A university's crop research station measures how wheat plots grow. Twice a week, people walk the plots with cameras, trample the edges and never see two plots from the same height. The station needs a driverless field robot that straddles a plot, drives along the paths beside it and carries cameras over the crop. It must look straight down on seedlings and on tall varieties, and also sideways into the canopy. Students change the sensors every season, and one technician looks after the machine with hand tools.

The plots lie in open fields with rain, dust and soft soil, and without mains power. Path spacing differs from trial to trial, so the robot must adapt by itself. At the end of a plot it must shift sideways to the next one on a short headland. It sleeps in a shed with a low door.

The maker is a small shop for welded frames and special machines. It cannot pay for moulds or dies for a single part, and two fitters build each robot.

| Need | Target or limit |
|---|---|
| Volume | 10 a year |
| Wheel paths | 1400 to 1600 mm between centres, 150 mm wide |
| Room for the crop, wheels straight | 1.0 m high, 0.9 m wide |
| Travel | 1 m/s; slopes of 15 % on soft soil |
| Sensors | 10 kg, looking down from 0.85 to 1.9 m |
| Headland | 3 m deep |
| Shed door, sensors lowered | 2.1 m wide, 2.1 m high |
| Mass | 350 kg |
| Supply | 48 V; travel drives 3.4 kW in all |
| Running time | 3 h a charge; at least 200 W from the sun |
| Battery lifted by one person | 20 kg |
| Emergency stop | from both flanks and by radio, to ISO 13850 |

**Design reasoning**

## What the field asks for

I design for 402 kg, the estimated sum of the pieces, plus 10 kg of sensors: 4.0 kN.

- Each wheel carries 1.0 kN on average. The frame has no suspension, so on rough ground two diagonal wheels may carry 2.0 kN each.
- On level ground a sliding tyre pushes sideways with about 0.8 × 1.0 = 0.8 kN.
- Climbing 15 % takes 0.60 kN. Soft soil, at 12 % of the weight, takes 0.48 kN. Together that is 1.08 kN.

## A portal on four legs

Two side modules stand on two wheels each, and a deck joins them above the crop. Each leg hangs from a steering column. Its arm reaches over the tyre, and its drive sits inboard of the wheel.

| Choice | Taken | Turned down, and why |
|---|---|---|
| Drive | four wheels, 4 × 140 N m / 0.38 m = 1.47 kN | two wheels give 0.74 kN, under the 1.08 kN needed |
| Steering | all wheels, 95° each way | a steered front axle cannot shift the robot sideways |
| Steering axis | through the tyre's contact patch | over the leg's upright, 120 mm inboard, peak thrust adds 790 N × 0.12 m = 95 N m to the steering's load |
| Sensor lift | boom with a parallel link | a fixed slide that holds the same wrist from above stands 1.9 + 0.26 = 2.16 m high, too high for the door |
| Solar roof | turns with the boom | a fixed roof at this height reaches 950 mm out, and the turret's cheeks, which carry the boom's pivot at 660, sweep through it |
| Battery | two packs of 17 kg | one pack of the same energy weighs 34 kg |

## Legs that take side force

At the leg's top, side force and wheel load bend the upright with 0.8 × 700 + 1.0 × 120 = 680 N m. A 60 × 60 × 4 tube (14.5 cm³) sees 47 MPa there, and 52 MPa under the arm. A wheel that carries 2.0 kN doubles both, to 105 MPa at most, against the 355 MPa of S355; the fatigue of the welds is still to be worked out. A rib under its inner wall leads that wall's force into the leg's channel.

The kingpin runs in two 30210 taper roller bearings, 120 mm apart. At its 45 mm neck, 0.8 kN × 0.935 m gives 83 MPa, and twice the wheel load 167 MPa. Quenched and tempered 42CrMo4 yields at 650 MPa, but the neck's corner is drawn sharp: it needs a radius, and a fatigue sum before release. A keyed 1:10 taper joins it to the leg, and one M12 screw draws the taper home.

The axle has its own pair of 30207 bearings, so the reducer carries torque only.

## A track that changes in the field

Each side has two arms with size 20 profile rails under the deck. The carriages sit 140 mm apart. On level ground a sliding tyre, with the wheel's own load, loads one with up to (0.8 kN × 1.35 m + 1.0 kN × 0.37 m) / 0.14 m + 0.5 kN = 11 kN, and bends the 50 × 50 × 3 arm to about 210 MPa at its screw holes. Under a wheel that carries 2.0 kN both can double, to 22 kN and 420 MPa, past the 355 MPa at which S355 yields. The arms need a stronger section, and so do the deck's cross beams: 2 × (0.8 kN × 1.40 m + 1.0 kN × 0.44 m) = 3.1 kN m brings them to about 350 MPa at their own screw holes. Both must be worked out together with the screws of rails and carriages, and add mass. At full travel the carriages still have 1.25 mm of rail left. Telescoping tubes would be simpler, but their play would show at the cameras.

One screw actuator a side moves it 50 mm each way while the robot rolls.

## An arm over the crop

A turret turns on a crossed roller bearing. A 600 mm boom carries the mast, and a link keeps the mast upright. The link is itself an actuator: run out, it swings the mast forward and adds height. Pan, tilt and roll servos aim the cameras.

| Axis | Needs | Has |
|---|---|---|
| Wheel | 1.08 kN × 0.38 m / 4 = 103 N m | 140 N m |
| Steering at rest | about 0.8 kN × 0.06 m = 48 N m; 96 N m under a wheel that carries 2.0 kN | 79 N m, 160 N m at peak |
| Track, per side | 2 × 0.8 = 1.6 kN | 2.5 kN |
| Slew on 15 % | 28 kg m × 9.81 × 0.148 = 41 N m | 63 N m |
| Boom, level | 15 kg × 9.81 × 0.6 m = 88 N m | 2.5 kN × 0.1 m = 250 N m |
| Boom, lowest | 60 N m | 2.5 kN × 0.055 m = 137 N m |
| Mast, swung out | 58 N m / 0.062 m = 0.93 kN | 3.5 kN |
| Pan and tilt, at worst | 10 kg × 9.81 × 0.139 m, plus the head: 15 N m | 24 N m |
| Roll | 10 kg × 9.81 × 0.046 m = 4.5 N m | 24 N m |

The link loses its lever when the lug lines up with the boom. A switch ends the stroke at 35° between them, and a cross pin blocks it at 30°.

## Supply, cables and stopping

Each side box holds a 48 V, 40 Ah pack that feeds that side's drives. The packs are never joined. Four 65 W panels charge both.

Drive cables loop from the boxes to the legs, with slack for full lock. A slip ring inside the slew gear passes power and data to the arm. Slack loops serve the wrist.

Each electronics door has a stop button, and a radio stop acts on the same two-channel relay. A stop cuts the supply of all 16 drives. The computer stays on.

## What ten a year allows

No piece needs a mould or die of its own.

| Pieces | Material | Process, and what it asks |
|---|---|---|
| Legs, side frames, deck frame | S235, S355 | cut tube and plate, welded; guide pads milled afterwards, because welding distorts |
| Axles, kingpins, pins | 42CrMo4 | turned; bearing seats ground |
| Bearing and reducer housings | 6061 | turned |
| Boxes, doors, deck hood | 5052, 1.5 and 2 mm | laser-cut, some folded; straight bends only |
| Slew gear | 7075 | turned and hobbed |
| Boom, mast | 6063 tube | sawn and drilled |
| Motor hoods and caps | PA12 | printed; bosses and lips cost no tool |
| Motors, reducers, actuators, bearings, tyres, electronics | – | bought |

## Building and looking after it

1. Weld the frames, mill the pads, then coat.
2. Build axles and columns on the bench.
3. Push the columns up into the side frames, draw on the legs and add the wheels.
4. Bolt the equipped deck to the carriages and pin the track actuators.
5. Fit hood, turret, arm and roof.

The battery drawer runs out about 180 mm, and the pack lifts off over its front lip. The deck's front and rear covers come off with the turret in place. Each camera is held by two M4 screws; sensors with other holes need a camera plate cut for them.

## Against the brief

| Target | Verdict |
|---|---|
| 10 a year | no dedicated tools; that two fitters manage ten is not shown: time their hours on the first robot |
| Wheel paths | met: 1400 to 1600 mm; tyres 112 mm over the lugs |
| Crop room | met: 990 mm between drives at the narrowest track; lowest point under the deck at 1.24 m; drive cables stay above 1.0 m where they hang over the crop |
| 1 m/s, 15 % | met by calculation: 30 rpm gives 1.19 m/s; soil grip to be tested |
| Sensors | met by calculation: 10 kg; lenses from 0.75 to 2.10 m; tilted 90°, they look level from about 0.9 m up, and at a slant into lower wheat |
| Headland | met: about 2.2 m long with the boom lowered |
| Door | met: 1.91 m wide with the turret straight, 1.83 m high |
| 350 kg | missed: about 402 kg, before the stronger arms and beams |
| 48 V, 3.4 kW | met: 4 × 500 + 4 × 350 W |
| 3 h | to be tested: 3.84 kWh × 0.9 / about 0.95 kW = 3.6 h |
| 200 W from the sun | to be tested: 260 W nominal, less in heat, dust and low sun |
| 20 kg pack | met: 17 kg |
| Stop | buttons and radio provided; conformity to be tested |
| Rain and dust | to be tested: the deck sheds water but is not sealed; its electronics are |

Trade-offs that I accept, but for the mass, the steering and the scanners:

- Box skins and drive covers are already 1.5 mm thick. The remaining excess mass sits in legs, drives and frames. Taking 52 kg out means redesigning them: can the station accept about 402 kg, and the stronger arms and beams on top?
- The steering has no brake, so after a stop only friction holds the wheels' direction. Whether it does while the robot brakes on a 15 % slope stays open; if not, the steering motors need spring brakes.
- Beyond 38° from straight ahead, the boom must be raised before the turret turns. Full mast swing also needs a raised boom.
- The solar charger works only while the 24 V converter is on.
- The scanners on the boxes see only the flanks. One under the deck watches the path. None of them acts on the stop relay: safety-rated scanners or bumpers for every direction of travel must trip it, with their reach worked out from the stopping distance. That standing wheat neither trips them nor hides a person is to be tested.

To the station: the model that follows still has the weaker slide arms and cross beams, and its scanners cannot cut the drives. No robot may be released until all three are put right, the kingpin's neck has its radius, and the fatigue of kingpins and leg welds and the steering's hold are settled. We also need your answer on the mass before we build.

design.py (build123d, millimetres) builds the pieces and their assembly, and ends with product, the parts list, where each made piece names the folder of its shop programs. Its other words: bodies: what moves as one, the first standing still; joins: how the copies of a body hold; joints: a tree, each at 0 in the pose drawn; stops: copies that meet at the end of a range; loops: pins that close a linkage; couples: gears, screws, belts and cables; rolls: how it runs on the floor; cables: drawn only; order: each copy with the way it comes from, and how far; show: about six seconds of the product at work; along: threaded on before the wire is fixed; yearly: how many are made in a year; spec: the ratings, loads, sizes and flows of such a product; drives: what moves each axis; tools: tool points with their payload. Part 1 of 5:

FILE: design.py
"""Field phenotyping robot: a four-wheel-steered portal vehicle with an adjustable track and a six-axis sensor carrier under a solar roof."""

import math
from collections import defaultdict

from build123d import *


# ---------------------------------------------------------------- main sizes
TRACK, WHEELBASE = 1500, 1300
TRACK_TRAVEL = 50  # of each side, each way
STEER_RANGE = 95
SLEW, BOOM_DIP = 9, 41
SLIP, TIGHT, CUP_FIT = 0.05, 0.03, 0.05  # a sliding fit's clearance, off the shaft; the interference of a key, dowel or collar, and of a cup in aluminium
CONE_FIT = 0.015  # a bearing's seat is so much over size (k6), or under it (g6) where the cone slides
CONE_SPACER_WALL = 3  # the sleeve between two cones, which is faced to the length that gives their preload

# wheel; along its axis z runs outward from the tyre's middle
TYRE_D, TYRE_W, LUGS, LUG_H = 760, 110, 30, 16  # 4.50-19
RIM_D, RIM_W, RIM_LIP, DISC_T = 483, 76, 13.5, 4
WHEEL_PCD, WHEEL_PILOT = 114.3, 67  # the 5 x 114.3 wheel face
WHEEL_BOLT = (12, 1.5, 18, 3)  # with a 60 degree cone: thread, pitch, length, the cone's tip under the disc's face
HUB_D, HUB_BACK, HUB_FACE, HUB_END, HUB_HOLE = 145, -7, 5, 40, 25
AXLE_D, AXLE_COLLAR, AXLE_TAIL_D, AXLE_TAIL, AXLE_NOSE = 35, 45, 30, -178, 54
AXLE_CONES = (-80, -19)  # the backs of the two bearing cones
AXLE_THREADS = ((-93, -78.5), (HUB_END - 2, AXLE_NOSE))  # M35 x 1.5
CARRIER_D, CARRIER_FLANGE, CARRIER_PCD, CARRIER_T = 84, 126, 106, 8  # the axle housing
WHEEL_BEARING = (35, 72, 18.25, 17, 15)  # 30207: bore, outside, width, cone, cup
WHEEL_ROLLERS = (8.7, 17, 13.856, 11.931, -117.359, 129.395)  # its data sheet: roller, count, raceway angle, lean, apex, distance
WHEEL_NUT = (35, 53, 11)  # GUK 35 x 1.5, with a nylon insert
HUB_KEY, TAIL_KEY = (10, 8, 40, 5, 16), (8, 7, 50, 4, -140)  # DIN 6885: width, height, length, depth in the shaft, place

# leg; x runs outward from the steering axis
LEG_FACE, LEG_BACK, LEG_W, LEG_LOW, LEG_HIGH = -85, -205, 200, 230, 700
LEG_T, LEG_FLANGE, LEG_TOP_T, LEG_FLOOR_T, COVER_T = 5, 65, 6, 2, 1.5
LEG_RIB_H = 44  # closes the channel under the upright's inner wall, and clears the motor
LEG_TUBE, LEG_WALL, UPRIGHT_X, UPRIGHT_TOP, LEG_CAP_T = 60, 4, -120, 860, 5
ARM_Z, ARM_END, ARM_CAP_T = 830, 42, 3
DRIVE_WRAP = 24
DRIVE_CABLE, GLAND, GLAND_FLATS = 16, 32, 38  # glands and elbows are M32 x 1.5 and divisible, so that the plug passes their holes
ELBOW_RISE, ELBOW_L, ELBOW_LEAN, ELBOW_BEND = 28, 32, 45, 50  # it leans away from the box
KING_HUB_D, KING_HUB_H = 95, 73
DOUBLER = (-26, 36, 42, 8)  # inside the arm, under the kingpin's screw: its ends, width, thickness
STEER_LUG, STEER_LUG_Z = (26, 70, 12), 915  # width, reach, thickness
STOP_SLEEVE = (16, 20, 0.3, 8.4)  # on two of the column's screws, which the lug meets at 100 degrees each way: outside, length, chamfer, bore
GEARBOX = (96, 130, 45, 100)  # width, case, motor offset, motor face above the axle
DRIVE_MOTOR = (80, 165, 70, 90, 6, 19, 10)  # square, length, pilot, bolt circle, screw, shaft, flange
DRIVE_RATIO, STEER_RATIO = 100, 80
DRIVE_PLUG, STEER_PLUG, PLUG_GRIP = (23, 27, 70), (17, 21, 44), 8  # M23 and M17 round plugs: thread, outside, length

# steering column
COLUMN_D, COLUMN_LOW, COLUMN_SEAM, COLUMN_FLANGE, COLUMN_FLANGE_T, COLUMN_PCD = 102, 937, 1145, 138, 17, 122
KING_D, KING_COLLAR, KING_FOOT_D, KING_NOSE_D, KING_TOP = 50, 60, 45, 40, 1131
KING_TAPER, KING_DRAW = 10, 2  # its foot is a 1:10 taper to DIN 1448, with so much room at each end to be drawn into the hub
KING_CONES, KING_THREAD = (948, 1090), (1088.5, 1107)
KING_BEARING, KING_NUT, KING_KEY = (50, 90, 21.75, 20, 17), (50, 70, 14), (12, 8, 50, 7, 898)  # 30210, GUK 50 x 1.5, DIN 6885
KING_ROLLERS = (9.4, 20, 15.996, 14.12, -127.99, 143.474)
SPIGOT_H, SEAT_T, SEAT_BORE, SEAT_WAIST = 25, 16, 82, 48  # the reducer housing
O_RING, O_GROOVE = (86, 2), (86.8, 2.7, 1138.5)  # seals the column's seam: bore, cord; the groove's diameter, width and lower edge
COLLAR_W, COLLAR_T, COLLAR_BORE, COLLAR_HOLE = 109, 10, 100, 7  # holds the column's top; its wide holes let it find its place
REDUCER = (80, 60, 70, 20, 40)  # body, pilot, bolt circle, shaft, its length
STEER_MOTOR = (60, 115, 50, 70, 5, 14, 8)
HOOD_W, HOOD_H, HOOD_T, HOOD_BOSS, HOOD_BOSS_D = 116, 180, 2.5, 48, 15
HOOD_SEAM, HOOD_LIP, HOOD_CABLE_Y = 140, 14, 14  # the two cables lie in the seam of its cap
BREATHER, BREATHER_Z, ANTENNA_D, ANTENNA_X = 12, 70, 62, 22
STEER_CABLES, ANTENNA_CABLE, SIDE_CABLE, MAIN_CABLE = (10, 8), 4, 12, 14

# side module, drawn for the right; the left one is the same, turned round
BOX_IN, BOX_OUT, BOX_L, BOX_LOW, BOX_TOP = 580, 830, 960, 820, 1275
PANEL_T, SKIN_T, BULKHEAD_T, PLATE_T, LOWER_PLATE_T, WEB_T = 2, 1.5, 2, 5, 8, 4
RAIL, RAIL_WALL, FRAME_POST = 30, 2, 20  # the posts are 30 x 20 tube
GASKET_T, GASKET_W, GASKET_IN, NUT_HEAD, NUT_IN, NUT_HOLE = 1.5, 10, 16, 1, 10, 6  # the rivet nuts' heads stop the doors with the foam squeezed by a third
DOOR_SEAM, DISPLAY, DISPLAY_AT = -61, (190, 150), (160, 1135)
GLAND_AT, VENT_AT, SCANNER_AT = (680, 1225), (784, 1215), (786, 1015)  # x and z on the box's end
ISOLATOR_Z, CHARGE_Z = 1110, 1210
STOP_Y, STOP_Z, RESET_Z = 10, 1190, 1120  # on the outer doors, between the wheels, where a palm strikes the stop button
FAN_D, FAN_H, FAN_Y = 110, 38, -20
SLIDE_Y, SLIDE_ARM, SLIDE_IN, SLIDE_OUT = 455, (50, 50, 3), 248, 780
GUIDE_L, GUIDE_X, GUIDE_H, CARRIAGE_X = 320, 430, 30, (360, 500)  # profile rail size 20
GUIDE_W, GUIDE_STOP = 20, 16  # the rail's width; the length and height of the blocks at its ends
RAIL_PAD, CARRIAGE_PAD = (25, 8, 6), (50, 44, 4)  # milled after welding: width, thickness, the seat's height; length, width, thickness
GUIDE_COVER = (100, 64, 30)  # over the rail where it leaves the deck: length, inside width, height over the side
BRIDGE_W = 80
BATTERY, BATTERY_X, BATTERY_Y, STRAP_W, STRAP_X = (190, 250, 280), -20, -270, 30, 40
TRAY, TRAY_T, TRAY_LIPS = (236, 339), 3, (200, 28, 50)  # the drawer; its lips' width, and their heights behind and in front
RUNNER, HANDLE = (20, 10, 2.5), (136, 100, 38, 9)  # channel: flange, back, wall; screws' pitch, opening, height, foot
CLINCH_NUT = (11, 4, 8.7, 0.9)  # M6: the body's diameter and height, and the shank's
PAD_T, PAD_GAP = 3, 2  # foam between battery and strap, free and squeezed
SHELF_L, SHELF_Y = 380, 255

# deck
DECK_W, DECK_L, DECK_LOW, DECK_EDGE, CROWN_Z, CROWN = 1120, 1040, 1284, 1436, 1520, (300, 280)
BEAM, BEAM_WALL, BEAM_CAP_T, SPINE, SPINE_X, RISER_Y, RISER_W = 60, 3, 5, (40, 60, 2), 170, 110, 12
STUD_D, STUD_XS, LEDGE_W, HEM = 12, (-500, -180, 180, 500), 30, 30  # what the hood's two covers are screwed to, and their lower flange
COVER_LIFT, CROWN_COLLAR = 1.1, (128, 3, 6)  # the covers' gaskets as squeezed; the upstand round the slew gear's neck: outside, wall, height
FLOOR_W, DECK_HOLE_Y, GROMMET_HOLE = 940, (130, 385), 35
TRACK_RAM, TRACK_PIN_X, TRACK_PIN_Z = (235, 100), 215, 1330  # length drawn in, stroke
LUG_T, LUG_R, PIN_D = 6, 15, 10
SLEW_BEARING = (80, 165, 22, 97, 148)  # bore, outside, width, the two bolt circles
SLEW_PLATE, SLEW_PLATE_T, SLEW_RECESS = (-110, 150, 256), 10, 2
MODULE, GEAR_TEETH, PINION_TEETH, GEAR_FACE, BACKLASH = 2, 90, 20, 14, 0.15
GEAR_NECK, GEAR_BORE, GEAR_PILOT, PINION_HUB, PINION_KEY = 116, 48, 70, 28, 4
PINION_BEARING, PINION_BRIDGE, BRIDGE_SLEEVE = (20, 32, 7), (44, 94, 6), (18, 40, 0.3, 6.4)  # a 6804 over the pinion, its plate
SENSOR, SENSOR_GAP, HOME_X = (8, 40), 1.5, -32  # M8 x 1 proximity switches
SLIP_RING, SLIP_CORE, STAY = (44, 62, 68, 58), (30, 22), (38, -95)  # case, length, flange, bolt circle; core, its flats; width, screws' place
SLEW_MOTOR = (56, 168, 32, 44, 12, 42)  # body, length, boss, bolt circle, shaft, its length
BOARD, BOARD_AT, BOARD_T, STANDOFF_H = (120, 90), (0, 320), 1.6, 10
BOARD_COVER, BOARD_COVER_T, BOARD_GROMMET, BOARD_LEADS = (136, 106, 38), 3, 24, (10, 6)
UNIT_H, SOCKET_H = 36, 6  # the boxed electronics
DOME, AERIAL = (56, 32), (10, 45)  # the path scanner's window and the radio stop's aerial, under the deck's floor

# turret, boom and mast; the boom points to -y
TABLE_Z, TABLE_T, TABLE_W, TABLE_FRONT, TABLE_BACK = 1528, 8, 136, -575, 450
CHEEK_IN, CHEEK_T, CHEEK_H = 53, 10, 134
PIVOT_Y, PIVOT_Z, LINK_DROP, BOOM_L, BOOM_TAIL, BOOM_NOSE = -660, 1715, 100, 600, 130, 20
BOOM_W, BOOM_H, BOOM_WALL, BOOM_HOLE, BOOM_HOLE_PITCH = 40, 50, 3, 16, 70
SHAFT_D, LINK_PIN_D, BLOCK_L, LEVER_R, LEVER_X = 25, 16, 120, 100, 90
BOOM_RAM, BOOM_RAM_AT, LINK_RAM = (300, 150), (-290, 1600), (595, 150)
DUCT, DUCT_Y, DUCT_DROP, BAND_W = (15, 60, 310), -350, 15, 16
MAST, MAST_WALL, MAST_Y, MAST_TOP, MAST_L, MAST_LUG_T = 50, 3, -59, 130, 397, 4
MAST_STOP, MAST_LIMIT = (30, 70), (35, 48)  # a cross pin meets the boom, and a switch sees it before: degrees between lug and boom, and how far from the tip
MAST_SLEEVE = (10, MAST, 0.3, 5.3)
SERVO_D, SERVO_L, SERVO_OUT, SERVO_OUT_D, SERVO_PCD, SERVO_OUT_PCD = 70, 58, 4, 44, 40, 34
FOOT_T, BRACKET_W, TILT_DROP, TILT_BACK, ROLL_DROP, ROLL_BACK = 4, 56, 123, -24, 90, 66
BRACKET_T, PAN_ANGLE, ROLL_PLATE_H, CAMERA_PLATE_T = 8, (60, 80), 48, 4
HEAD = (-140, 92, 84)  # the camera plate: left end, right end, height
HUB_LOOP = 125  # the camera hub's lead hangs this far behind the wrist, with slack for the whole of pan, tilt and bank
PAN_LOOP, TILT_LOOP = 125, 120  # the servos' leads hang so far beside and behind the wrist
SERVO_OUTLET = 31  # from a servo's axis to the leads in its rear face

# roof
RIDGE_Z, ROOF_Y, ROOF_SLOPE, WING_SLOPE, RIB_RUN = 1710, 80, 20, 1, 490
RIB, RIB_WALL, RIB_BEND, RIB_SPAN = 25, 1.5, 75, 740
SOLAR, SOLAR_GAP, SOLAR_BOX_Y = (480, 820, 3), 13, 300
SLEEVE = (10, 25, 0.3, 5.3)  # keeps the rib's bolts from crushing it: outside, length, chamfer, bore
POST_W, POST_T, POST_FOOT = 100, 5, 40

# ---------------------------------------------------------------- sizes that follow
AXLE_Z = TYRE_D / 2
KING_FOOT = ARM_Z + LEG_TUBE / 2
LOWER_PLATE_Z = COLUMN_LOW + COLUMN_FLANGE_T
SIDE_TOP = BOX_TOP + PLATE_T
SEAT_Z = COLUMN_SEAM - SPIGOT_H
REDUCER_Z = SEAT_Z + SEAT_T
FRAME_IN, FRAME_OUT, FRAME_LOW = BOX_IN + SKIN_T, BOX_OUT - PANEL_T - NUT_HEAD, BOX_LOW + SKIN_T
FRAME_X, FRAME_Z = (FRAME_IN + FRAME_OUT) / 2, (FRAME_LOW + BOX_TOP) / 2
FRAME_W, FRAME_H, FRAME_L = FRAME_OUT - FRAME_IN, BOX_TOP - FRAME_LOW, BOX_L - 2 * BULKHEAD_T
RAIL_XS, RAIL_ZS = (FRAME_IN + RAIL / 2, FRAME_OUT - RAIL / 2), (FRAME_LOW + RAIL / 2, BOX_TOP - RAIL / 2)
TRAY_Z = FRAME_LOW + RAIL
REACH = (WHEELBASE - BOX_L) / 2  # from a steering axis to the box's end
PLATE_BACK = SLIDE_Y - 30  # the upper column plates lie on the rails up to here
GUIDE_Z = SIDE_TOP + SLIDE_ARM[1] + RAIL_PAD[2]
BEAM_Z = GUIDE_Z + GUIDE_H + CARRIAGE_PAD[2] + BEAM / 2
BEAM_L = DECK_W - 2 * (SKIN_T + BEAM_CAP_T)
BAY = SLIDE_Y - BEAM / 2  # half the room between the cross beams
FLOOR_TOP = DECK_LOW + PANEL_T
SLEW_PLATE_Z = BEAM_Z + BEAM / 2 + RAIL
BEARING_Z = SLEW_PLATE_Z + SLEW_PLATE_T - SLEW_RECESS
GEAR_Z = BEARING_Z + SLEW_BEARING[2]
PINION_X = MODULE * (GEAR_TEETH + PINION_TEETH) / 2
PINION_TURN = 180 / PINION_TEETH - SLEW * GEAR_TEETH / PINION_TEETH
TRACK_ROD_X = TRACK_PIN_X + TRACK_RAM[0] + TRACK_TRAVEL
TABLE_TOP = TABLE_Z + TABLE_T
CHEEK_OUT = CHEEK_IN + CHEEK_T
RIB_YS = (ROOF_Y - RIB_SPAN / 2, ROOF_Y + RIB_SPAN / 2)
PITCH = {3: 0.5, 4: 0.7, 5: 0.8, 6: 1, 8: 1.25, 10: 1.5, 12: 1.75}
PILOT = 3.3  # for the 4.2 tapping screws
CLEAR = {3: 3.4, 4: 4.5, 5: 5.5, 6: 6.6, 8: 9, 12: 13.5}

X, Y, Z = Vector(1, 0, 0), Vector(0, 1, 0), Vector(0, 0, 1)
BOTH = (-1, 1)
UP, DOWN = (Align.CENTER, Align.CENTER, Align.MIN), (Align.CENTER, Align.CENTER, Align.MAX)
CUT = Mode.SUBTRACT


def sin(degrees):
    return math.sin(math.radians(degrees))


def cos(degrees):
    return math.cos(math.radians(degrees))


# ---------------------------------------------------------------- features
def facing(way, *points):
    """Places at the points, with their z along way."""
    return [Location(Plane(tuple(p), z_dir=way)) for p in points]


def ring(pcd, count, z=0, start=0, down=False):
    """Places on a bolt circle."""
    return [Rot(0, 0, start + 360 * k / count) * Pos(pcd / 2, 0, z) * Rot(180 * down, 0, 0) for k in range(count)]


def moved(frame, places):
    return [frame * p for p in places]


def raised(places, by):
    """The seats of screw heads over holes, with so much between."""
    return [p * Pos(0, 0, by) for p in places]


def own(at, places):
    """The places as a piece that stands at "at" has them."""
    return moved(at.inverse(), places)


def bore(places, d, depth, start=0):
    """Plain holes, from start under each place."""
    with Locations(*[p * Pos(0, 0, -start) for p in places]):
        Cylinder(d / 2, depth, align=DOWN, mode=CUT)


def drill(places, d, depth, start=0):
    """Blind holes that end in the drill's point."""
    bore(places, d, depth, start)
    with Locations(*[p * Pos(0, 0, -start - depth) for p in places]):
        Cone(0, d / 2, d / 2 * cos(59) / sin(59), align=DOWN, mode=CUT)


def tap(places, d, depth, start=0):
    """Blind tapped holes, drilled three pitches past the thread."""
    drill(places, round(d - PITCH[d], 1), depth + 3 * PITCH[d], start)
    bore(places, d, depth, start)


def sink(places, d, depth, extra=0):
    """Holes for ISO 10642 screws, whose heads lie extra under the face."""
    bore(places, CLEAR[d], depth)
    with Locations(*[p * Pos(0, 0, extra) for p in places]):
        Cone(0, 1.12 * d + extra, 1.12 * d + extra, align=DOWN, mode=CUT)


def column(d, z0, z1, mode=Mode.ADD):
    with Locations((0, 0, z0)):
        Cylinder(d / 2, z1 - z0, align=UP, mode=mode)


def block(xs, ys, zs, mode=Mode.ADD):
    with Locations((sum(xs) / 2, sum(ys) / 2, sum(zs) / 2)):
        Box(abs(xs[1] - xs[0]), abs(ys[1] - ys[0]), abs(zs[1] - zs[0]), mode=mode)


def outline(corners, plane=Plane.XY):
    """A polygon; a corner's third number is its radius."""
    points = [Vector(*c[:2]) for c in corners]
    turn = sum(a.cross(b).Z for a, b in zip(points, points[1:] + points[:1]))
    with BuildSketch(plane) as sketch:
        Polygon(*(points if turn > 0 else points[::-1]), align=None)
        for point, corner in zip(points, corners):
            if len(corner) > 2 and corner[2]:
                fillet(sketch.vertices().sort_by_distance(point)[0], corner[2])
    return sketch.sketch


def rounded(w, h, r, plane=Plane.XY, at=(0, 0)):
    with BuildSketch(plane) as sketch:
        with Locations(at):
            RectangleRounded(w, h, r)
    return sketch.sketch


def window(places, w, h, r, depth):
    for place in places:
        extrude(rounded(w, h, r, Plane(place)), amount=-depth, mode=CUT)


def box_section(w, h, wall, r, plane=Plane.XY):
    with BuildSketch(plane) as sketch:
        RectangleRounded(w, h, r)
        if r > wall:
            RectangleRounded(w - 2 * wall, h - 2 * wall, r - wall, mode=CUT)
        else:
            Rectangle(w - 2 * wall, h - 2 * wall, mode=CUT)
    return sketch.sketch


def chamfered(profile):
    """The (radius, z) points of a turned profile; a corner's third number is its chamfer."""
    points = []
    for k, corner in enumerate(profile):
        here, beside = Vector(*corner[:2]), [Vector(*profile[n % len(profile)][:2]) for n in (k - 1, k + 1)]
        points += [here + (b - here).normalized() * corner[2] for b in beside] if len(corner) > 2 else [here]
    return [(p.X, p.Y) for p in points]


def turn(profile, mode=Mode.ADD):
    revolve(outline(chamfered(profile), Plane.XZ), Axis.Z, mode=mode)


def folded(path, t, plane=Plane.XY):
    """The section of a sheet that lies to the left of the path, bent at an inside radius of one thickness."""
    points = [Vector(*p) for p in path]
    ways = [(b - a).normalized() for a, b in zip(points, points[1:])]
    near, far = [], []
    for k, point in enumerate(points):
        a, b = ways[max(k - 1, 0)], ways[min(k, len(ways) - 1)]
        other, bend = point + Z.cross(a + b) * (t / (1 + a.dot(b))), a.cross(b).Z
        radii = (0, 0) if abs(bend) < 1e-9 else (2 * t, t) if bend > 0 else (t, 2 * t)
        near.append((point.X, point.Y, radii[0]))
        far.append((other.X, other.Y, radii[1]))
    return outline(near + far[::-1], plane)


def trim(corners, plane, depth=400):
    """Keeps what lies inside an outline."""
    extrude(outline(corners, plane), amount=depth, both=True, mode=Mode.INTERSECT)


def key_seat(d, key, z=None):
    """A closed keyway on the +x side of a shaft."""
    w, _, length, deep, place = key
    with BuildSketch(Plane.YZ.offset(d / 2 - deep)) as slot:
        with Locations((0, place if z is None else z)):
            SlotOverall(length, w - TIGHT, rotation=90)
    extrude(slot.sketch, amount=deep + 1, mode=CUT)


def keyway_top(d, key):
    return d / 2 + key[1] - key[3] + 0.3


def involute(teeth, z):
    """Spur teeth at 20 degrees, the first on +x."""
    pitch = MODULE * teeth / 2
    base, tip, root = pitch * cos(20), pitch + MODULE, pitch - 1.25 * MODULE
    low = max(base, root)

    def point(r, k, side):
        roll = math.acos(base / max(r, base))
        half = (math.pi * MODULE / 2 - BACKLASH) / (2 * pitch) + math.tan(math.radians(20)) - math.radians(20) - math.tan(roll) + roll
        angle = 2 * math.pi * k / teeth + side * half
        return r * math.cos(angle), r * math.sin(angle)

    with BuildSketch(Plane.XY.offset(z)) as sketch:
        with BuildLine():
            for k in range(teeth):
                for side in BOTH:
                    ThreePointArc(*[point(r, k, side) for r in (low, (low + tip) / 2, tip)])
                    if low > root:
                        Line(point(root, k, side), point(low, k, side))
                RadiusArc(point(tip, k, -1), point(tip, k, 1), -tip)
                RadiusArc(point(root, k, 1), point(root, k + 1, -1), -root)
        make_face()
    return sketch.sketch


def threads(places, d, depth, start=0, pitch=None, male=False):
    """The threads of a bought unit, as the product lists them."""
    return [{"male": male, "d": d, "pitch": pitch or PITCH[d], "from": listed((p * Pos(0, 0, -start)).position), "to": listed((p * Pos(0, 0, -start - depth)).position)} for p in places]


def listed(vector):
    return [round(v, 4) for v in vector]


# ---------------------------------------------------------------- leg and wheel: places about the steering axis, on the floor
AXLE_AT = Pos(0, 0, AXLE_Z)
WHEEL_AT = AXLE_AT * Rot(0, 90, 0)
LEG_TOP_AT, LEG_FLOOR_AT = Pos(LEG_FACE, 0, LEG_HIGH - LEG_TOP_T), Pos(LEG_FACE, 0, LEG_LOW)
LEG_RIB_AT = LEG_TOP_AT * Pos(-LEG_FLANGE, 0, -LEG_RIB_H / 2)
UPRIGHT_AT, LEG_CAP_AT = Pos(UPRIGHT_X, 0, LEG_HIGH), Pos(UPRIGHT_X, 0, UPRIGHT_TOP)
GEARBOX_AT = Pos(LEG_FACE - LEG_T, 0, AXLE_Z)
DRIVE_MOTOR_AT = Pos(-GEARBOX[0] / 2, GEARBOX[2], GEARBOX[3])  # on the gearbox
COVER_SCREWS = [p for s in BOTH for p in facing(Y * s, *[(LEG_FACE - LEG_FLANGE + 18, s * LEG_W / 2, z) for z in (LEG_LOW + 50, (LEG_LOW + LEG_HIGH) / 2, LEG_HIGH - 50)])]
CARRIER_SCREWS = ring(CARRIER_PCD, 6, LEG_FACE + CARRIER_T)
GEARBOX_HOLES = own(GEARBOX_AT, moved(WHEEL_AT, ring(CARRIER_PCD, 6, LEG_FACE - LEG_T)))
WHEEL_BOLTS = ring(WHEEL_PCD, 5, HUB_FACE + DISC_T, 36)
DOUBLER_AT = Pos(0, 0, KING_FOOT - LEG_WALL - DOUBLER[3])
KING_SCREW = [DOUBLER_AT * Rot(180, 0, 0)]
ELBOW_AT = LEG_CAP_AT * Pos(0, 0, LEG_CAP_T)
ELBOW_WAY = Vector(0, sin(ELBOW_LEAN), cos(ELBOW_LEAN))
ELBOW_PATH = [Z * -9, Z * ELBOW_RISE, Z * ELBOW_RISE + ELBOW_WAY * ELBOW_L]


def make_leg_channel():
    half = LEG_W / 2 - COVER_T
    with BuildPart() as part:
        section = folded([(LEG_FACE - LEG_FLANGE, -half), (LEG_FACE, -half), (LEG_FACE, half), (LEG_FACE - LEG_FLANGE, half)], LEG_T, Plane.XY.offset(LEG_LOW + LEG_FLOOR_T - AXLE_Z))
        extrude(section, amount=LEG_HIGH - LEG_TOP_T - LEG_LOW - LEG_FLOOR_T)
        bore(facing(X, (LEG_FACE, 0, 0)), CARRIER_D + 0.6, LEG_T)
        bore(own(AXLE_AT, moved(WHEEL_AT, CARRIER_SCREWS)), CLEAR[8], LEG_T, CARRIER_T)
        bore(own(AXLE_AT, COVER_SCREWS), 5, LEG_T, COVER_T)
    return part.part


def leg_plate(t, hole):
    depth = LEG_FACE - LEG_BACK - COVER_T - 0.5
    with BuildPart() as part:
        extrude(rounded(depth, LEG_W - 2 * COVER_T - 1, 2 * LEG_T, at=(-depth / 2, 0)), amount=t)
        with Locations((UPRIGHT_X - LEG_FACE, 0, t)):
            Hole(hole / 2)
    return part.part


def make_leg_top():
    return leg_plate(LEG_TOP_T, 50)  # the drive's cable passes


def make_leg_floor():
    return leg_plate(LEG_FLOOR_T, 8)  # drain


def make_leg_rib():
    with BuildPart() as part:
        with BuildSketch(Plane.YZ):
            Rectangle(LEG_W - 2 * (COVER_T + LEG_T), LEG_RIB_H)
        extrude(amount=LEG_T)
    return part.part


def make_leg_upright():
    with BuildPart() as part:
        extrude(box_section(LEG_TUBE, LEG_TUBE, LEG_WALL, 2 * LEG_WALL), amount=UPRIGHT_TOP - LEG_HIGH)
    return part.part


def make_leg_cap():
    with BuildPart() as part:
        extrude(rounded(LEG_TUBE - 2, LEG_TUBE - 2, 2 * LEG_WALL - 1), amount=LEG_CAP_T)
        Hole(GLAND / 2)
    return part.part


def make_leg_arm():
    with BuildPart() as part:
        extrude(box_section(LEG_TUBE, LEG_TUBE, LEG_WALL, 2 * LEG_WALL, Plane.YZ.offset(UPRIGHT_X + LEG_TUBE / 2)), amount=ARM_END - UPRIGHT_X - LEG_TUBE / 2)
        bore(facing(Z, (0, 0, LEG_TUBE / 2)), CLEAR[12], LEG_WALL)
        bore(facing(-Z, (0, 0, -LEG_TUBE / 2)), 22, LEG_WALL)  # the kingpin's screw goes in here
    return part.part


def make_arm_cap():
    with BuildPart() as part:
        extrude(rounded(LEG_TUBE - 2, LEG_TUBE - 2, 2 * LEG_WALL - 1, Plane.YZ), amount=ARM_CAP_T)
    return part.part


def make_arm_doubler():
    x0, x1, w, t = DOUBLER
    with BuildPart() as part:
        extrude(rounded(x1 - x0, w, 3, at=((x0 + x1) / 2, 0)), amount=t)
        Hole(CLEAR[12] / 2)
    return part.part


def taper_r(z):
    """The radius of the kingpin's foot and of its seat, z above the hub's underside."""
    return (KING_FOOT_D - (KING_HUB_H - z) / KING_TAPER) / 2


KING_HUB = [(taper_r(0), 0, 1), (KING_HUB_D / 2, 0, 1), (KING_HUB_D / 2, KING_HUB_H, 2), (taper_r(KING_HUB_H), KING_HUB_H, 1)]


def make_leg_hub():
    with BuildPart() as part:
        turn(KING_HUB)
        block((0, keyway_top(KING_FOOT_D, KING_KEY)), (-KING_KEY[0] / 2, KING_KEY[0] / 2), (0, KING_HUB_H), CUT)
    return part.part


def make_steering_lug():
    w, reach, t = STEER_LUG
    with BuildPart() as part:
        extrude(outline([(0, -w / 2), (0, w / 2), (-reach, w / 2, 4), (-reach, -w / 2, 4)]), amount=t)
        Hole(KING_HUB_D / 2)
    return part.part


def make_drive_cover():
    front, half = LEG_FACE - 2 * LEG_T, LEG_W / 2
    with BuildPart() as part:
        extrude(folded([(front, half), (LEG_BACK, half), (LEG_BACK, -half), (front, -half)], COVER_T, Plane.XY.offset(LEG_LOW - AXLE_Z)), amount=LEG_HIGH - LEG_LOW)
        bore(own(AXLE_AT, COVER_SCREWS), CLEAR[5], COVER_T)
    return part.part


def housing_bore(bearing, cones, low, high, waist):
    """The inside of a housing for two taper roller bearings back to back, from its high end down."""
    seat, upper, lower = (bearing[1] - CUP_FIT) / 2, cones[1] - bearing[2], cones[0] + bearing[2]
    return [(seat, high, 1), (seat, upper), (waist / 2, upper), (waist / 2, lower), (seat, lower), (seat, low, 1)]


CARRIER_ENDS = (LEG_FACE - LEG_T - 3, HUB_BACK - 2)
AXLE_HOUSING = [(CARRIER_D / 2, CARRIER_ENDS[0], 1), (CARRIER_D / 2, LEG_FACE), (CARRIER_FLANGE / 2, LEG_FACE, 0.5), (CARRIER_FLANGE / 2, LEG_FACE + CARRIER_T, 0.5),
                (CARRIER_D / 2, LEG_FACE + CARRIER_T), (CARRIER_D / 2, CARRIER_ENDS[1], 1), *housing_bore(WHEEL_BEARING, AXLE_CONES, *CARRIER_ENDS, 63)]


def make_axle_housing():
    with BuildPart() as part:
        turn(AXLE_HOUSING)
        bore(CARRIER_SCREWS, CLEAR[8], CARRIER_T)
    return part.part


def cone_seats(d, fixed, cone, thread):
    """From a shaft's thread to its collar at fixed: the cone under the nut slides, and only the one at the collar is pressed on."""
    way = math.copysign(1, fixed - thread)
    step, loose, tight = fixed - way * (cone + 1), (d - CONE_FIT) / 2, (d + CONE_FIT) / 2
    return [((d - SLIP) / 2, thread), (loose, thread + way), (loose, step - way), (tight, step), (tight, fixed)]


AXLE_SEATS = cone_seats(AXLE_D, AXLE_CONES[1], WHEEL_BEARING[3], AXLE_THREADS[0][1])
AXLE = [(0, AXLE_TAIL), ((AXLE_TAIL_D - SLIP) / 2, AXLE_TAIL, 1), ((AXLE_TAIL_D - SLIP) / 2, AXLE_THREADS[0][0]), ((AXLE_D - SLIP) / 2, AXLE_THREADS[0][0], 1.2), *AXLE_SEATS,
        (AXLE_COLLAR / 2, AXLE_CONES[1], 1), (AXLE_COLLAR / 2, HUB_BACK, 1), ((AXLE_D - SLIP) / 2, HUB_BACK), ((AXLE_D - SLIP) / 2, AXLE_NOSE, 1.2), (0, AXLE_NOSE)]


def make_axle():
    with BuildPart() as part:
        turn(AXLE)
        key_seat(AXLE_D, HUB_KEY)
        key_seat(AXLE_TAIL_D, TAIL_KEY)
    return part.part


WHEEL_HUB = [(AXLE_D / 2, HUB_BACK, 1), (HUB_D / 2, HUB_BACK, 1), (HUB_D / 2, HUB_FACE, 1), (WHEEL_PILOT / 2, HUB_FACE), (WHEEL_PILOT / 2, HUB_FACE + 9, 1),
             (WHEEL_NUT[1] / 2 + 2, HUB_FACE + 9), (WHEEL_NUT[1] / 2 + 2, HUB_END, 1), (AXLE_D / 2, HUB_END, 1)]


def make_wheel_hub():
    with BuildPart() as part:
        turn(WHEEL_HUB)
        block((0, keyway_top(AXLE_D, HUB_KEY)), (-HUB_KEY[0] / 2, HUB_KEY[0] / 2), (HUB_BACK, HUB_END), CUT)
        bore(WHEEL_BOLTS, WHEEL_BOLT[0], HUB_FACE - HUB_BACK, DISC_T)
        bore(ring(HUB_D - HUB_HOLE - 10, 5, HUB_FACE), HUB_HOLE, HUB_FACE - HUB_BACK)  # to lighten it
    return part.part


def bolt_cone(h):
    return WHEEL_BOLT[0] / 2, WHEEL_BOLT[0] / 2 + h * sin(30) / cos(30)


def make_wheel_rim():
    seat, half, well = RIM_D / 2, RIM_W / 2, RIM_D / 2 - 16
    lip = [(well, 14), (seat, 20), (seat, half), (seat + RIM_LIP - 4, half), (seat + RIM_LIP, half + 4), (seat + RIM_LIP, half + 7), (seat + RIM_LIP - 5, half + 3), (seat - 3, half + 3), (seat - 3, 22), (well - 3, 16)]
    dish = [(well - 2, 10), (205, 10), (150, -8), (120, -8), (90, HUB_FACE), (WHEEL_PILOT / 2 + 0.05, HUB_FACE)]
    with BuildPart() as part:
        turn(lip + [(r, -z) for r, z in lip[::-1]])
        turn(dish[:-1] + [(*dish[-1], 0.6)] + [(r, z + DISC_T) for r, z in dish[::-1]])
        with Locations(*WHEEL_BOLTS):  # the embossed cone seats
            Cone(16, 12, 3, align=UP)
            with Locations((0, 0, -WHEEL_BOLT[3])):
                Cone(*bolt_cone(8), 8, align=UP, mode=CUT)
        bore(WHEEL_BOLTS, WHEEL_BOLT[0] + 2, DISC_T)
    return part.part


def make_tyre():
    seat, bead, half, crown = RIM_D / 2, RIM_W / 2, TYRE_W / 2, TYRE_D / 2 - LUG_H
    skin = [(seat, bead - 16), (seat, bead), (seat + RIM_LIP + 1, bead), (seat + 48, half, 50), (crown - 10, half - 3, 30)]
    air = [(seat + RIM_LIP + 4, bead - 10), (seat + 50, half - 8, 42), (crown - 17, half - 11, 22)]
    both_sides = lambda side, middle: side + [middle] + [(p[0], -p[1], *p[2:]) for p in side[::-1]]
    lug = [(crown - 40, -8), (crown - 40, half - 6), (crown - 32, half + 1), (crown + 5, half + 1), (TYRE_D / 2 + 2, half - 34), (TYRE_D / 2 + 2, -8)]
    chevron = [(-24, -6), (-6, -6), (21, half - 20), (33, half + 2), (11, half + 2), (0, half - 18)]
    lugs = {}
    for s in BOTH:
        with BuildPart() as lugs[s]:
            extrude(outline([(r, s * z) for r, z in lug], Plane.XZ), amount=40, both=True)
            trim([(y, s * z) for y, z in chevron], Plane.YZ.offset(crown), 50)
            Cylinder(TYRE_D / 2, 2 * TYRE_W, rotation=(0, 0, 180), mode=Mode.INTERSECT)
    with BuildPart() as part:
        revolve(outline(both_sides(skin, (crown + 1, 0, 100)), Plane.XZ), Axis.Z)
        for s in BOTH:
            with PolarLocations(0, LUGS, s * 90 / LUGS):
                add(lugs[s].part)
        revolve(outline(both_sides([(seat - 1, bead - 12)] + air, (crown - 9, 0, 90)), Plane.XZ), Axis.Z, mode=CUT)
    return part.part


def bearing_cup(bearing, rollers):
    """A taper roller bearing's outer ring, its back on z = 0."""
    _, od, _, _, cup = bearing
    _, _, angle, _, apex, _ = rollers
    slope = sin(angle) / cos(angle)
    with BuildPart() as part:
        Cylinder(od / 2, cup, align=UP)
        fillet(part.edges().filter_by(GeomType.CIRCLE).sort_by(Axis.Z)[0], 1.5)
        Cone(0.04 - apex * slope, 0.04 + (cup - apex) * slope, cup, align=UP, mode=CUT)
    return part.part


def bearing_cone(bearing, rollers):
    """Its inner ring with cage and rollers."""
    d, od, width, cone, _ = bearing
    roller, count, angle, lean, apex, middle = rollers
    tan = lambda degrees: sin(degrees) / cos(degrees)
    long, low, high = 0.68 * cone, width - 0.87 * cone, width - 0.19 * cone
    r_low, r_high = ((z - apex) * tan(2 * lean - angle) + 0.05 for z in (low, high))
    cage, flare = (d + od) / 4 + 0.2 * roller, 0.41 * cone * tan(lean)
    with BuildPart() as part:
        with Locations((0, 0, (low + high) / 2)):
            Cone(cage - flare, cage + flare, 0.82 * cone)
            Cone(cage - flare - 0.12 * roller, cage + flare - 0.12 * roller, 0.82 * cone, mode=CUT)
        with Locations(*[p * Rot(0, lean, 0) * Pos(0, 0, middle) for p in ring(0, count, apex)]):
            Cone((middle - long / 2) * tan(angle - lean), (middle + long / 2) * tan(angle - lean), long)
        revolve(outline([(d / 2, width - cone), (r_low + 0.12 * roller, width - cone), (r_low + 0.12 * roller, low), (r_low, low), (r_high, high),
                         (r_high + 0.35 * roller, high), (r_high + 0.35 * roller, width), (d / 2, width, 1.5)], Plane.XZ), Axis.Z)
    return part.part


def shaft_seal(d, od, w=8):
    r, h = d / 2, (od - d) / 2
    with BuildPart() as part:
        turn([(r + 2, 0), (r + h, 0, 0.6), (r + h, w, 0.6), (r + h - 2.5, w), (r + h - 2.5, 2.2), (r + 3, 2.2), (r + 3, w - 0.5), (r + 1.8, w - 0.5), (r, 0.72 * w), (r + 1.6, 2.2)])
    return part.part


def sleeve(bore_d, od, length):
    return [(bore_d / 2, 0), (od / 2, 0), (od / 2, length, 0.3), (bore_d / 2, length, 0.3)]


def spacer(profile):
    with BuildPart() as part:
        turn(profile)
    return part.part


AXLE_SPACER, KING_SPACER = (sleeve(d + 0.2, d + 2 * CONE_SPACER_WALL, high - low - 2 * cone) for (d, _, _, cone, _), (low, high) in ((WHEEL_BEARING, AXLE_CONES), (KING_BEARING, KING_CONES)))


def make_axle_spacer():
    return spacer(AXLE_SPACER)


def make_kingpin_spacer():
    return spacer(KING_SPACER)


def bearing_nut(d, od, h):
    """Slotted, with its nylon ring rolled into the collar on top."""
    with BuildPart() as part:
        turn([(d / 2, 0), (od / 2 - 4, 0), (od / 2, 2), (od / 2, 0.7 * h), (od / 2 - 3, 0.7 * h), (od / 2 - 3, h, 1), (d / 2, h)])
        with PolarLocations(od / 2, 4):
            Box(5, 5.5, 2 * h, mode=CUT)
    return part.part


def parallel_key(w, h, length, *_):
    """Its underside on x = 0."""
    with BuildPart() as part:
        with BuildSketch(Plane.YZ):
            SlotOverall(length, w, rotation=90)
        extrude(amount=h)
    return part.part


def motor_screws(motor, z=None):
    return ring(motor[3], 4, motor[6] if z is None else z, 45)


def keyed_shaft(d, z0, z1, mode=Mode.ADD):
    """A bought unit's shaft with its key, or the bore for it."""
    column(d, z0, z1, mode)
    w = 5 if d < 17 else 6
    block((0, d / 2 + w / 2 - 0.5), (-w / 2, w / 2), (z0, z1), mode)


def motor_case(motor):
    """A servo motor's stator and case, with its flange on z = 0."""
    side, length, pilot, pcd, screw, shaft, flange = motor
    with BuildPart() as part:
        extrude(rounded(side, side, 5), amount=length)
        with Locations(*[p * Pos(8, 0, 0) for p in motor_screws(motor)]):
            Box(17 + screw * 1.7, side, length, align=UP, mode=CUT)
        column(pilot, -3, 0)
        bore(motor_screws(motor), CLEAR[screw], flange)
        column(shaft + 0.4, -3, 20, CUT)
        column(side / 2 + 1, 20, 0.6 * length, CUT)
        thread, stem_way = (DRIVE_PLUG[0], Y) if motor is DRIVE_MOTOR else (STEER_PLUG[0], -Z)
        for mouth in motor_plugs(motor):  # angled sockets
            with Locations(mouth):
                Cylinder(thread / 2, 1.5 * thread, align=DOWN)
            with Locations(*facing(stem_way, (mouth * Pos(0, 0, -thread)).position)):
                Cylinder(thread / 2 - 1.5, 30, align=UP)
    return part.part


def motor_plugs(motor):
    """The mouths of its sockets."""
    if motor is DRIVE_MOTOR:
        return facing(Z, (10, -62, 110))
    return facing(-X, *[(-8, j * HOOD_CABLE_Y, HOOD_SEAM) for j in BOTH])


def motor_plug(thread, od, length):
    """It stands on its socket's mouth, with the coupling nut under z = 0."""
    end = length - PLUG_GRIP
    with BuildPart() as part:
        turn([(thread / 2, -PLUG_GRIP), (od / 2, -PLUG_GRIP, 0.5), (od / 2, 12, 0.5), (od / 2 - 1.5, 12), (od / 2 - 1.5, end, 2), (0, end), (0, 0), (thread / 2, 0)])
    return part.part


def motor_rotor(motor):
    with BuildPart() as part:
        keyed_shaft(motor[5], -30, -6)
        column(motor[5], -6, 20.1)
        column(motor[0] / 2, 20.1, 0.6 * motor[1] - 0.1)
    return part.part


def reducer_input(motor, z, pinion):
    """The input sleeve and pinion of a reducer whose motor face lies at z."""
    with BuildPart() as part:
        column(motor[5] + 11, z - 36, z - 6)
        column(pinion[0], z - pinion[1], z - 36)
        keyed_shaft(motor[5], z - 30, z - 6, CUT)
    return part.part


def motor_seat(motor, at):
    """A reducer's face for its motor: pilot, tapped holes and the room of the input sleeve."""
    bore([at], motor[2] + 0.05, 4)
    bore([at], motor[5] + 11.4, 30.2, 5.9)
    bore([at], motor[5] + 7, 6)
    bore(moved(at, motor_screws(motor, 0)), motor[4], 12)


def make_drive_reducer_case():
    width, size, offset, face = GEARBOX
    with BuildPart() as part:
        extrude(rounded(size, size, 14, Plane.YZ), amount=-width)
        extrude(rounded(DRIVE_MOTOR[0], DRIVE_MOTOR[0], 5, Plane(DRIVE_MOTOR_AT)), amount=-14)
        with Locations(DRIVE_MOTOR_AT):
            Cylinder(27, face + 45, align=DOWN)
        axis = facing(X, (0, 0, 0))
        bore(axis, CARRIER_D + 0.05, 3.5)
        bore(axis, AXLE_COLLAR + 0.4, width)
        bore(axis, 2 * offset - 18, 24.2, width / 2 - 12.1)
        bore(GEARBOX_HOLES, 8, 16)
        motor_seat(DRIVE_MOTOR, DRIVE_MOTOR_AT)
        bore([DRIVE_MOTOR_AT], 19, face - 4, 36)
    return part.part


def make_drive_reducer_output():
    """The hollow shaft with its wheel, about the wheel's axis."""
    face = LEG_FACE - LEG_T
    with BuildPart() as part:
        column(AXLE_COLLAR, face - GEARBOX[0], face - 4)
        column(2 * GEARBOX[2] - 19, face - GEARBOX[0] / 2 - 12, face - GEARBOX[0] / 2 + 12)
        column(AXLE_TAIL_D, face - GEARBOX[0], face, CUT)
        block((0, keyway_top(AXLE_TAIL_D, TAIL_KEY)), (-TAIL_KEY[0] / 2, TAIL_KEY[0] / 2), (face - GEARBOX[0], face), CUT)
    return part.part


def make_gland():
    """Its shoulder on z = 0."""
    r, flats, high = GLAND / 2, GLAND_FLATS, 30
    with BuildPart() as part:
        with BuildSketch():
            RegularPolygon(flats / 2, 6, major_radius=False)
        extrude(amount=7.2)
        turn([(0, -9), (r, -9, 0.6), (r, 7.2), (flats / 2 - 0.2, 7.2), (flats / 2 - 0.2, high, 4), (0, high)])
        column(DRIVE_CABLE + 0.4, -9, high, CUT)
    return part.part


def make_cable_elbow():
    """It swivels on its threaded foot, whose shoulder lies on z = 0."""
    with BuildPart() as part:
        with BuildSketch():
            RegularPolygon(GLAND_FLATS / 2, 6, major_radius=False)
            Circle(GLAND / 2 - 1, mode=CUT)
        extrude(amount=7)
        with BuildLine() as path:
            FilletPolyline(*ELBOW_PATH, radius=ELBOW_BEND)
        with BuildSketch(Plane(ELBOW_PATH[0])) as section:
            Circle(GLAND / 2)
            Circle(DRIVE_CABLE / 2 + 0.5, mode=CUT)
        sweep(section.sketch, path.wire())
    return part.part


def panel_nut(d, flats, h=5):
    with BuildPart() as part:
        with BuildSketch():
            RegularPolygon(flats / 2, 6, major_radius=False)
            Circle(d / 2, mode=CUT)
        extrude(amount=h)
    return part.part


# ---------------------------------------------------------------- steering column
COLUMN_AT, KING_AT, SEAT_AT, REDUCER_AT, HOOD_AT = (Pos(0, 0, z) for z in (COLUMN_LOW, KING_FOOT, SEAT_Z, REDUCER_Z, SIDE_TOP))
COLUMN_SCREWS = ring(COLUMN_PCD, 6, COLUMN_LOW, down=True)
SEAM_SCREWS = [Rot(0, 0, 90 * k) * p for k in range(4) for p in facing(X, (COLUMN_D / 2 - 0.5, 0, SEAT_Z + SEAT_T / 2))]
REDUCER_SCREWS = ring(REDUCER[2], 4, SEAT_Z, 45, down=True)
HOOD_GROMMETS = facing(-X, *[(-HOOD_W / 2, j * HOOD_CABLE_Y, HOOD_SEAM) for j in BOTH])
CAP_SCREWS = [p for j in BOTH for p in facing(Y * j, (0, j * HOOD_W / 2, HOOD_SEAM + HOOD_LIP / 2))]
BREATHER_AT = facing(X, (HOOD_W / 2, 0, BREATHER_Z))
COLLAR_SCREWS = facing(Z, *[(i * 48, j * 32, COLLAR_T) for i in BOTH for j in BOTH])
HOOD_SCREWS = facing(-Z, *[(i * HOOD_BOSS, j * HOOD_BOSS, BOX_TOP) for i in BOTH for j in BOTH])
REDUCER_L, SPIGOT_D = SIDE_TOP - REDUCER_Z, KING_BEARING[1] - CUP_FIT - SLIP


def lowered(profile, z):
    return [(p[0], p[1] - z, *p[2:]) for p in profile]


KING_HOUSING = lowered([(COLUMN_FLANGE / 2, COLUMN_LOW, 1), (COLUMN_FLANGE / 2, LOWER_PLATE_Z, 0.5), (COLUMN_D / 2, LOWER_PLATE_Z), (COLUMN_D / 2, COLUMN_SEAM, 1.5),
                        *housing_bore(KING_BEARING, KING_CONES, COLUMN_LOW, COLUMN_SEAM, 80)], COLUMN_LOW)


def make_kingpin_housing():
    with BuildPart() as part:
        turn(KING_HOUSING)
        bore(own(COLUMN_AT, COLUMN_SCREWS), CLEAR[8], COLUMN_FLANGE_T)
        sink(own(COLUMN_AT, SEAM_SCREWS), 6, 8, 0.5)
    return part.part


KING_SLOT, KING_RELIEF, KING_BORE = (6, 2.8, 30), (26.5, 6), 170  # for the reducer's key: width, depth, length; the groove that it runs out in; the depth of the lightening bore
KING_SEATS = cone_seats(KING_D, KING_CONES[0], KING_BEARING[3], KING_THREAD[0])[::-1]
KING_NECK = KING_HUB_H + KING_DRAW
KINGPIN = [(0, KING_DRAW), (taper_r(KING_DRAW), KING_DRAW, 1), (taper_r(KING_NECK), KING_NECK), (KING_COLLAR / 2, KING_NECK, 1),
           *lowered([(KING_COLLAR / 2, KING_CONES[0], 1), *KING_SEATS, ((KING_D - SLIP) / 2, KING_THREAD[1], 1.2), (KING_NOSE_D / 2, KING_THREAD[1]), (KING_NOSE_D / 2, KING_TOP, 1), (0, KING_TOP)], KING_FOOT)]


def make_kingpin():
    top, (w, deep, long) = facing(Z, (0, 0, KING_TOP - KING_FOOT)), KING_SLOT
    with BuildPart() as part:
        turn(KINGPIN)
        key_seat(KING_FOOT_D, KING_KEY, KING_KEY[4] - KING_FOOT)
        tap(facing(-Z, (0, 0, KING_DRAW)), 12, 26)
        drill(top, REDUCER[3] - 0.2, KING_BORE)
        bore(top, REDUCER[3], long)
        bore(top, *KING_RELIEF, long)
        block((0, REDUCER[3] / 2 + deep), (-w / 2, w / 2), (KING_TOP - KING_FOOT - long, KING_TOP - KING_FOOT), CUT)
    return part.part


REDUCER_HOUSING = lowered([(SEAT_WAIST / 2, SEAT_Z, 0.5), (SPIGOT_D / 2, SEAT_Z, 1), (SPIGOT_D / 2, COLUMN_SEAM), (COLUMN_D / 2, COLUMN_SEAM, 1.5), (COLUMN_D / 2, SIDE_TOP - 1.5),
                           ((COLLAR_BORE + TIGHT) / 2, SIDE_TOP - 1.5), ((COLLAR_BORE + TIGHT) / 2, SIDE_TOP + COLLAR_T + 1, 1),
                           (SEAT_BORE / 2 + 5, SIDE_TOP + COLLAR_T + 1, 0.5), (SEAT_BORE / 2 + 5, COLUMN_SEAM + 8), (SEAT_BORE / 2, COLUMN_SEAM + 3), (SEAT_BORE / 2, REDUCER_Z),
                           (REDUCER[1] / 2, REDUCER_Z, 0.5), (REDUCER[1] / 2, REDUCER_Z - 4), (SEAT_WAIST / 2, REDUCER_Z - 4)], SEAT_Z)


def make_reducer_housing():
    floor, low, high = O_GROOVE[0] / 2, O_GROOVE[2] - SEAT_Z, O_GROOVE[2] + O_GROOVE[1] - SEAT_Z
    with BuildPart() as part:
        turn(REDUCER_HOUSING)
        turn([(floor, low), (COLUMN_D / 2, low), (COLUMN_D / 2, high), (floor, high)], CUT)
        bore(own(SEAT_AT, REDUCER_SCREWS), CLEAR[6], SEAT_T)
        tap(own(SEAT_AT, SEAM_SCREWS), 6, 18)
    return part.part


def make_column_o_ring():
    with BuildPart() as part:
        Torus(sum(O_RING) / 2, O_RING[1] / 2)
    return part.part

def make_column_collar():
    """Warmed and pressed on to the bolted column, then screwed down where it has come to lie."""
    with BuildPart() as part:
        Box(COLLAR_W, COLLAR_W, COLLAR_T, align=UP)
        Hole(COLLAR_BORE / 2)
        with GridLocations(2 * HOOD_BOSS + 2, 2 * HOOD_BOSS + 2, 2, 2):
            Hole(HOOD_BOSS_D / 2 + 1.5)
        bore(COLLAR_SCREWS, COLLAR_HOLE, COLLAR_T)
    return part.part


def make_steering_reducer_case():
    with BuildPart() as part:
        turn([(0, -3), ((REDUCER[1] - SLIP) / 2, -3, 0.5), ((REDUCER[1] - SLIP) / 2, 0), (REDUCER[0] / 2, 0, 0.6), (REDUCER[0] / 2, REDUCER_L, 0.6), (0, REDUCER_L)])
        column(REDUCER[3] + 0.4, -3, 30, CUT)
        column(58, 29.9, 90.1, CUT)
        column(16, 90, REDUCER_L, CUT)
        bore(ring(REDUCER[2], 4, 0, 45, down=True), 6, 12)
        motor_seat(STEER_MOTOR, Pos(0, 0, REDUCER_L))
    return part.part


def make_steering_reducer_output():
    """The shaft with the planet carriers."""
    with BuildPart() as part:
        column(REDUCER[3] - SLIP, -REDUCER[4], 30)
        block((0, REDUCER[3] / 2 + 2.5), (-3, 3), (6 - REDUCER[4], -7))
        column(56, 30, 90)
        column(15, 50, 90, CUT)
    return part.part


def hood_cable_holes():
    for place, d in zip(HOOD_GROMMETS, STEER_CABLES):
        bore([place], d + 4, HOOD_T)


def make_motor_hood():
    """Its lip stands up inside the cap, and sheds the rain."""
    inside, lip = HOOD_W - 2 * HOOD_T, HOOD_W - 2 * HOOD_T - 1
    with BuildPart() as part:
        extrude(rounded(HOOD_W, HOOD_W, 8), amount=HOOD_SEAM)
        chamfer(part.edges().group_by(Axis.Z)[-1], 0.8)
        extrude(rounded(lip, lip, 5), amount=HOOD_SEAM + HOOD_LIP)
        extrude(rounded(inside, inside, 8 - HOOD_T), amount=HOOD_SEAM - 4, mode=CUT)
        extrude(rounded(lip - 2 * HOOD_T, lip - 2 * HOOD_T, 3), amount=HOOD_H, mode=CUT)
        block((-inside / 2, 0), (-2 * HOOD_CABLE_Y, 2 * HOOD_CABLE_Y), (0, HOOD_H), CUT)  # round the grommets
        for j in BOTH:
            block((-7, 7), (j * (lip / 2 - 17), j * lip / 2), (HOOD_SEAM, HOOD_SEAM + HOOD_LIP))
        with GridLocations(2 * HOOD_BOSS + 2, 2 * HOOD_BOSS + 2, 2, 2):
            Cylinder(HOOD_BOSS_D / 2, 22, align=UP)
        bore(own(HOOD_AT, HOOD_SCREWS), PILOT, 18, PLATE_T)
        bore(CAP_SCREWS, PILOT, 22)
        bore(BREATHER_AT, BREATHER, HOOD_T)
        hood_cable_holes()
    return part.part


def make_hood_cap():
    seam = Plane.XY.offset(HOOD_SEAM)
    with BuildPart() as part:
        extrude(rounded(HOOD_W, HOOD_W, 8, seam), amount=HOOD_H - HOOD_SEAM)
        fillet(part.edges().group_by(Axis.Z)[-1], 3)
        extrude(rounded(HOOD_W - 2 * HOOD_T, HOOD_W - 2 * HOOD_T, 8 - HOOD_T, seam), amount=HOOD_H - HOOD_SEAM - HOOD_T, mode=CUT)
        bore(CAP_SCREWS, CLEAR[4], HOOD_T)
        hood_cable_holes()
    return part.part


def make_antenna():
    with BuildPart() as part:
        column(ANTENNA_D, 0, 24)
        fillet(part.edges().group_by(Axis.Z)[-1], 10)
    return part.part


# ---------------------------------------------------------------- side module: places about the robot's middle, for the right side
COLUMN_X = TRACK / 2
BOX_AT = Pos(FRAME_X, 0, FRAME_Z)
RAILS_AT = {(i, k): Pos(RAIL_XS[i], 0, RAIL_ZS[k]) for i in (0, 1) for k in (0, 1)}  # inner or outer, lower or upper
SLIDE_ARM_AT = Pos(GUIDE_X, 0, SIDE_TOP + SLIDE_ARM[1] / 2)
LID_Y, LID_L = (PLATE_BACK + BRIDGE_W / 2) / 2, PLATE_BACK - BRIDGE_W / 2 - 2
LID_AT, TRAY_AT, SHELF_AT = Pos(FRAME_X, LID_Y, BOX_TOP + SKIN_T / 2), Pos(FRAME_X, BATTERY_Y, TRAY_Z + RUNNER[2]), Pos(FRAME_X, SHELF_Y, TRAY_Z)
BATTERY_AT = Pos(BATTERY_X, 0, TRAY_T)  # on the tray
RUNNER_BACK = TRAY[1] / 2 + 1 + RUNNER[2]  # from the tray's middle
RUNNERS_AT = [Pos(FRAME_X, BATTERY_Y + j * RUNNER_BACK, TRAY_Z + RUNNER[1] / 2) * Rot(0, 0, 90 + 90 * j) for j in BOTH]
RAIL_PAD_AT = Pos(GUIDE_X, 0, SIDE_TOP + SLIDE_ARM[1])
DOOR_AT = Pos(FRAME_OUT + NUT_HEAD, 0, FRAME_Z)
DOOR_BAYS = ((-FRAME_L / 2, DOOR_SEAM), (DOOR_SEAM, FRAME_L / 2))  # each framed by two posts
FAN_AT = Pos(FRAME_X, FAN_Y, BOX_LOW) * Rot(180, 0, 0)
DISPLAY_ON = Location(Plane((BOX_OUT, *DISPLAY_AT), Y, X))
SHELL_WALL_SCREWS = facing(-X, *[(BOX_IN, y, z) for y in (-440, 0, 440) for z in RAIL_ZS])
SHELL_FLOOR_SCREWS = facing(-Z, *[(RAIL_XS[1], y, BOX_LOW) for y in (-400, 0, 400)])
DOOR_SCREWS = [facing(X, *[(BOX_OUT, y, z) for y in (y0 + RAIL, (y0 + y1) / 2, y1 - RAIL) for z in (FRAME_LOW + NUT_IN, BOX_TOP - NUT_IN)], (BOX_OUT, y0 + NUT_IN, FRAME_Z), (BOX_OUT, y1 - NUT_IN, FRAME_Z))
               for y0, y1 in DOOR_BAYS]
LID_SCREWS = facing(Z, *[(x, e * LID_Y + j * (LID_L / 2 - 25), BOX_TOP + SKIN_T) for x in RAIL_XS for e in BOTH for j in BOTH])
STRAP_Y, LOCK_Y, LOCK_X = BATTERY[1] / 2 + 15, RUNNER_BACK - 11.5, RAIL_XS[1] - FRAME_X
STRAP_STUDS = facing(Z, *[(BATTERY_X + i * STRAP_X, j * STRAP_Y, 0) for i in BOTH for j in BOTH])  # these four are places on the tray
TRAY_LOCKS = facing(Z, *[(LOCK_X, j * LOCK_Y, TRAY_T) for j in BOTH])
TRAY_STOPS = facing(Z, *[(FRAME_IN + RAIL + 3.5 - FRAME_X, j * STRAP_Y, TRAY_T) for j in BOTH])  # their tips run between the two lower rails, 178 mm
HANDLE_AT = Location(Plane((BATTERY_X + BATTERY[0] / 2 + 0.5 + TRAY_T, 0, TRAY_LIPS[2] - 16), Y, X))
HANDLE_SCREWS = facing(Z, *[(i * HANDLE[0] / 2, 0, HANDLE[3]) for i in BOTH])
SHELF_SCREWS = facing(Z, *[(x, SHELF_Y + j * (SHELF_L / 2 - 25), TRAY_Z + TRAY_T) for x in RAIL_XS for j in BOTH])
GUIDE_HOLES = facing(-Z, *[(60 * k, 0, 0) for k in range(-2, 3)])
GUIDE_STOPS = [Pos(s * (GUIDE_L + GUIDE_STOP) / 2, 0, 0) for s in BOTH]
CARRIAGE_HOLES = facing(Z, *[(i * 18, j * 16, GUIDE_H) for i in BOTH for j in BOTH])
FAN_HOLES = ring(FAN_D - 12, 4, 0, 45, down=True)
DISPLAY_HOLES = facing(Z, *[(i * (DISPLAY[0] / 2 - 6), j * (DISPLAY[1] / 2 - 6), 5) for i in BOTH for j in BOTH])
SCANNER_HOLES, VENT_HOLES = facing(-Z, (-14, 15, 0), (14, 15, 0)), facing(-Z, (0, -36, 0), (0, 36, 0))

# boxed units: length, width, sockets, place
BOX_UNITS = {"Wheel driver": (150, 130, 4, Pos(FRAME_X, 145, 0)), "Contactor": (130, 60, 6, Pos(FRAME_X - 25, 258, 0)), "Fuse holder": (110, 40, 5, Pos(FRAME_X + 35, 320, 0)), "Terminal box": (190, 50, 9, Pos(FRAME_X, 385, 0)),
             "Precharge relay": (70, 40, 1, Pos(FRAME_X - 60, 320, 0))}
DECK_UNITS = {"Computer": (220, 150, 7, Pos(0, -280, 0)), "Carrier driver": (170, 90, 7, Pos(-20, 170, 0)), "Bus bar block": (170, 50, 5, Pos(340, 150, 0)), "Converter": (160, 100, 2, Pos(-340, 250, 0)),
              "Solar charger": (130, 100, 4, Pos(340, 300, 0)), "Receiver": (120, 70, 3, Pos(-340, -150, 0)), "Data hub": (150, 70, 6, Pos(340, -150, 0)),
              "Safety relay": (120, 70, 1, Pos(-340, 140, 0)), "Carrier contactor": (90, 50, 3, Pos(-180, 190, 0)), "Path scanner": (90, 70, 1, Pos(0, -110, 0)),
              "Branch fuse block": (100, 40, 6, Pos(-260, 350, 0))}
STEERING_DRIVER, JUNCTION, JUNCTION_ROWS, CAMERA_HUB = (170, 100, 6), (90, 70, 6), (-18, 18), (58, 30, 4)
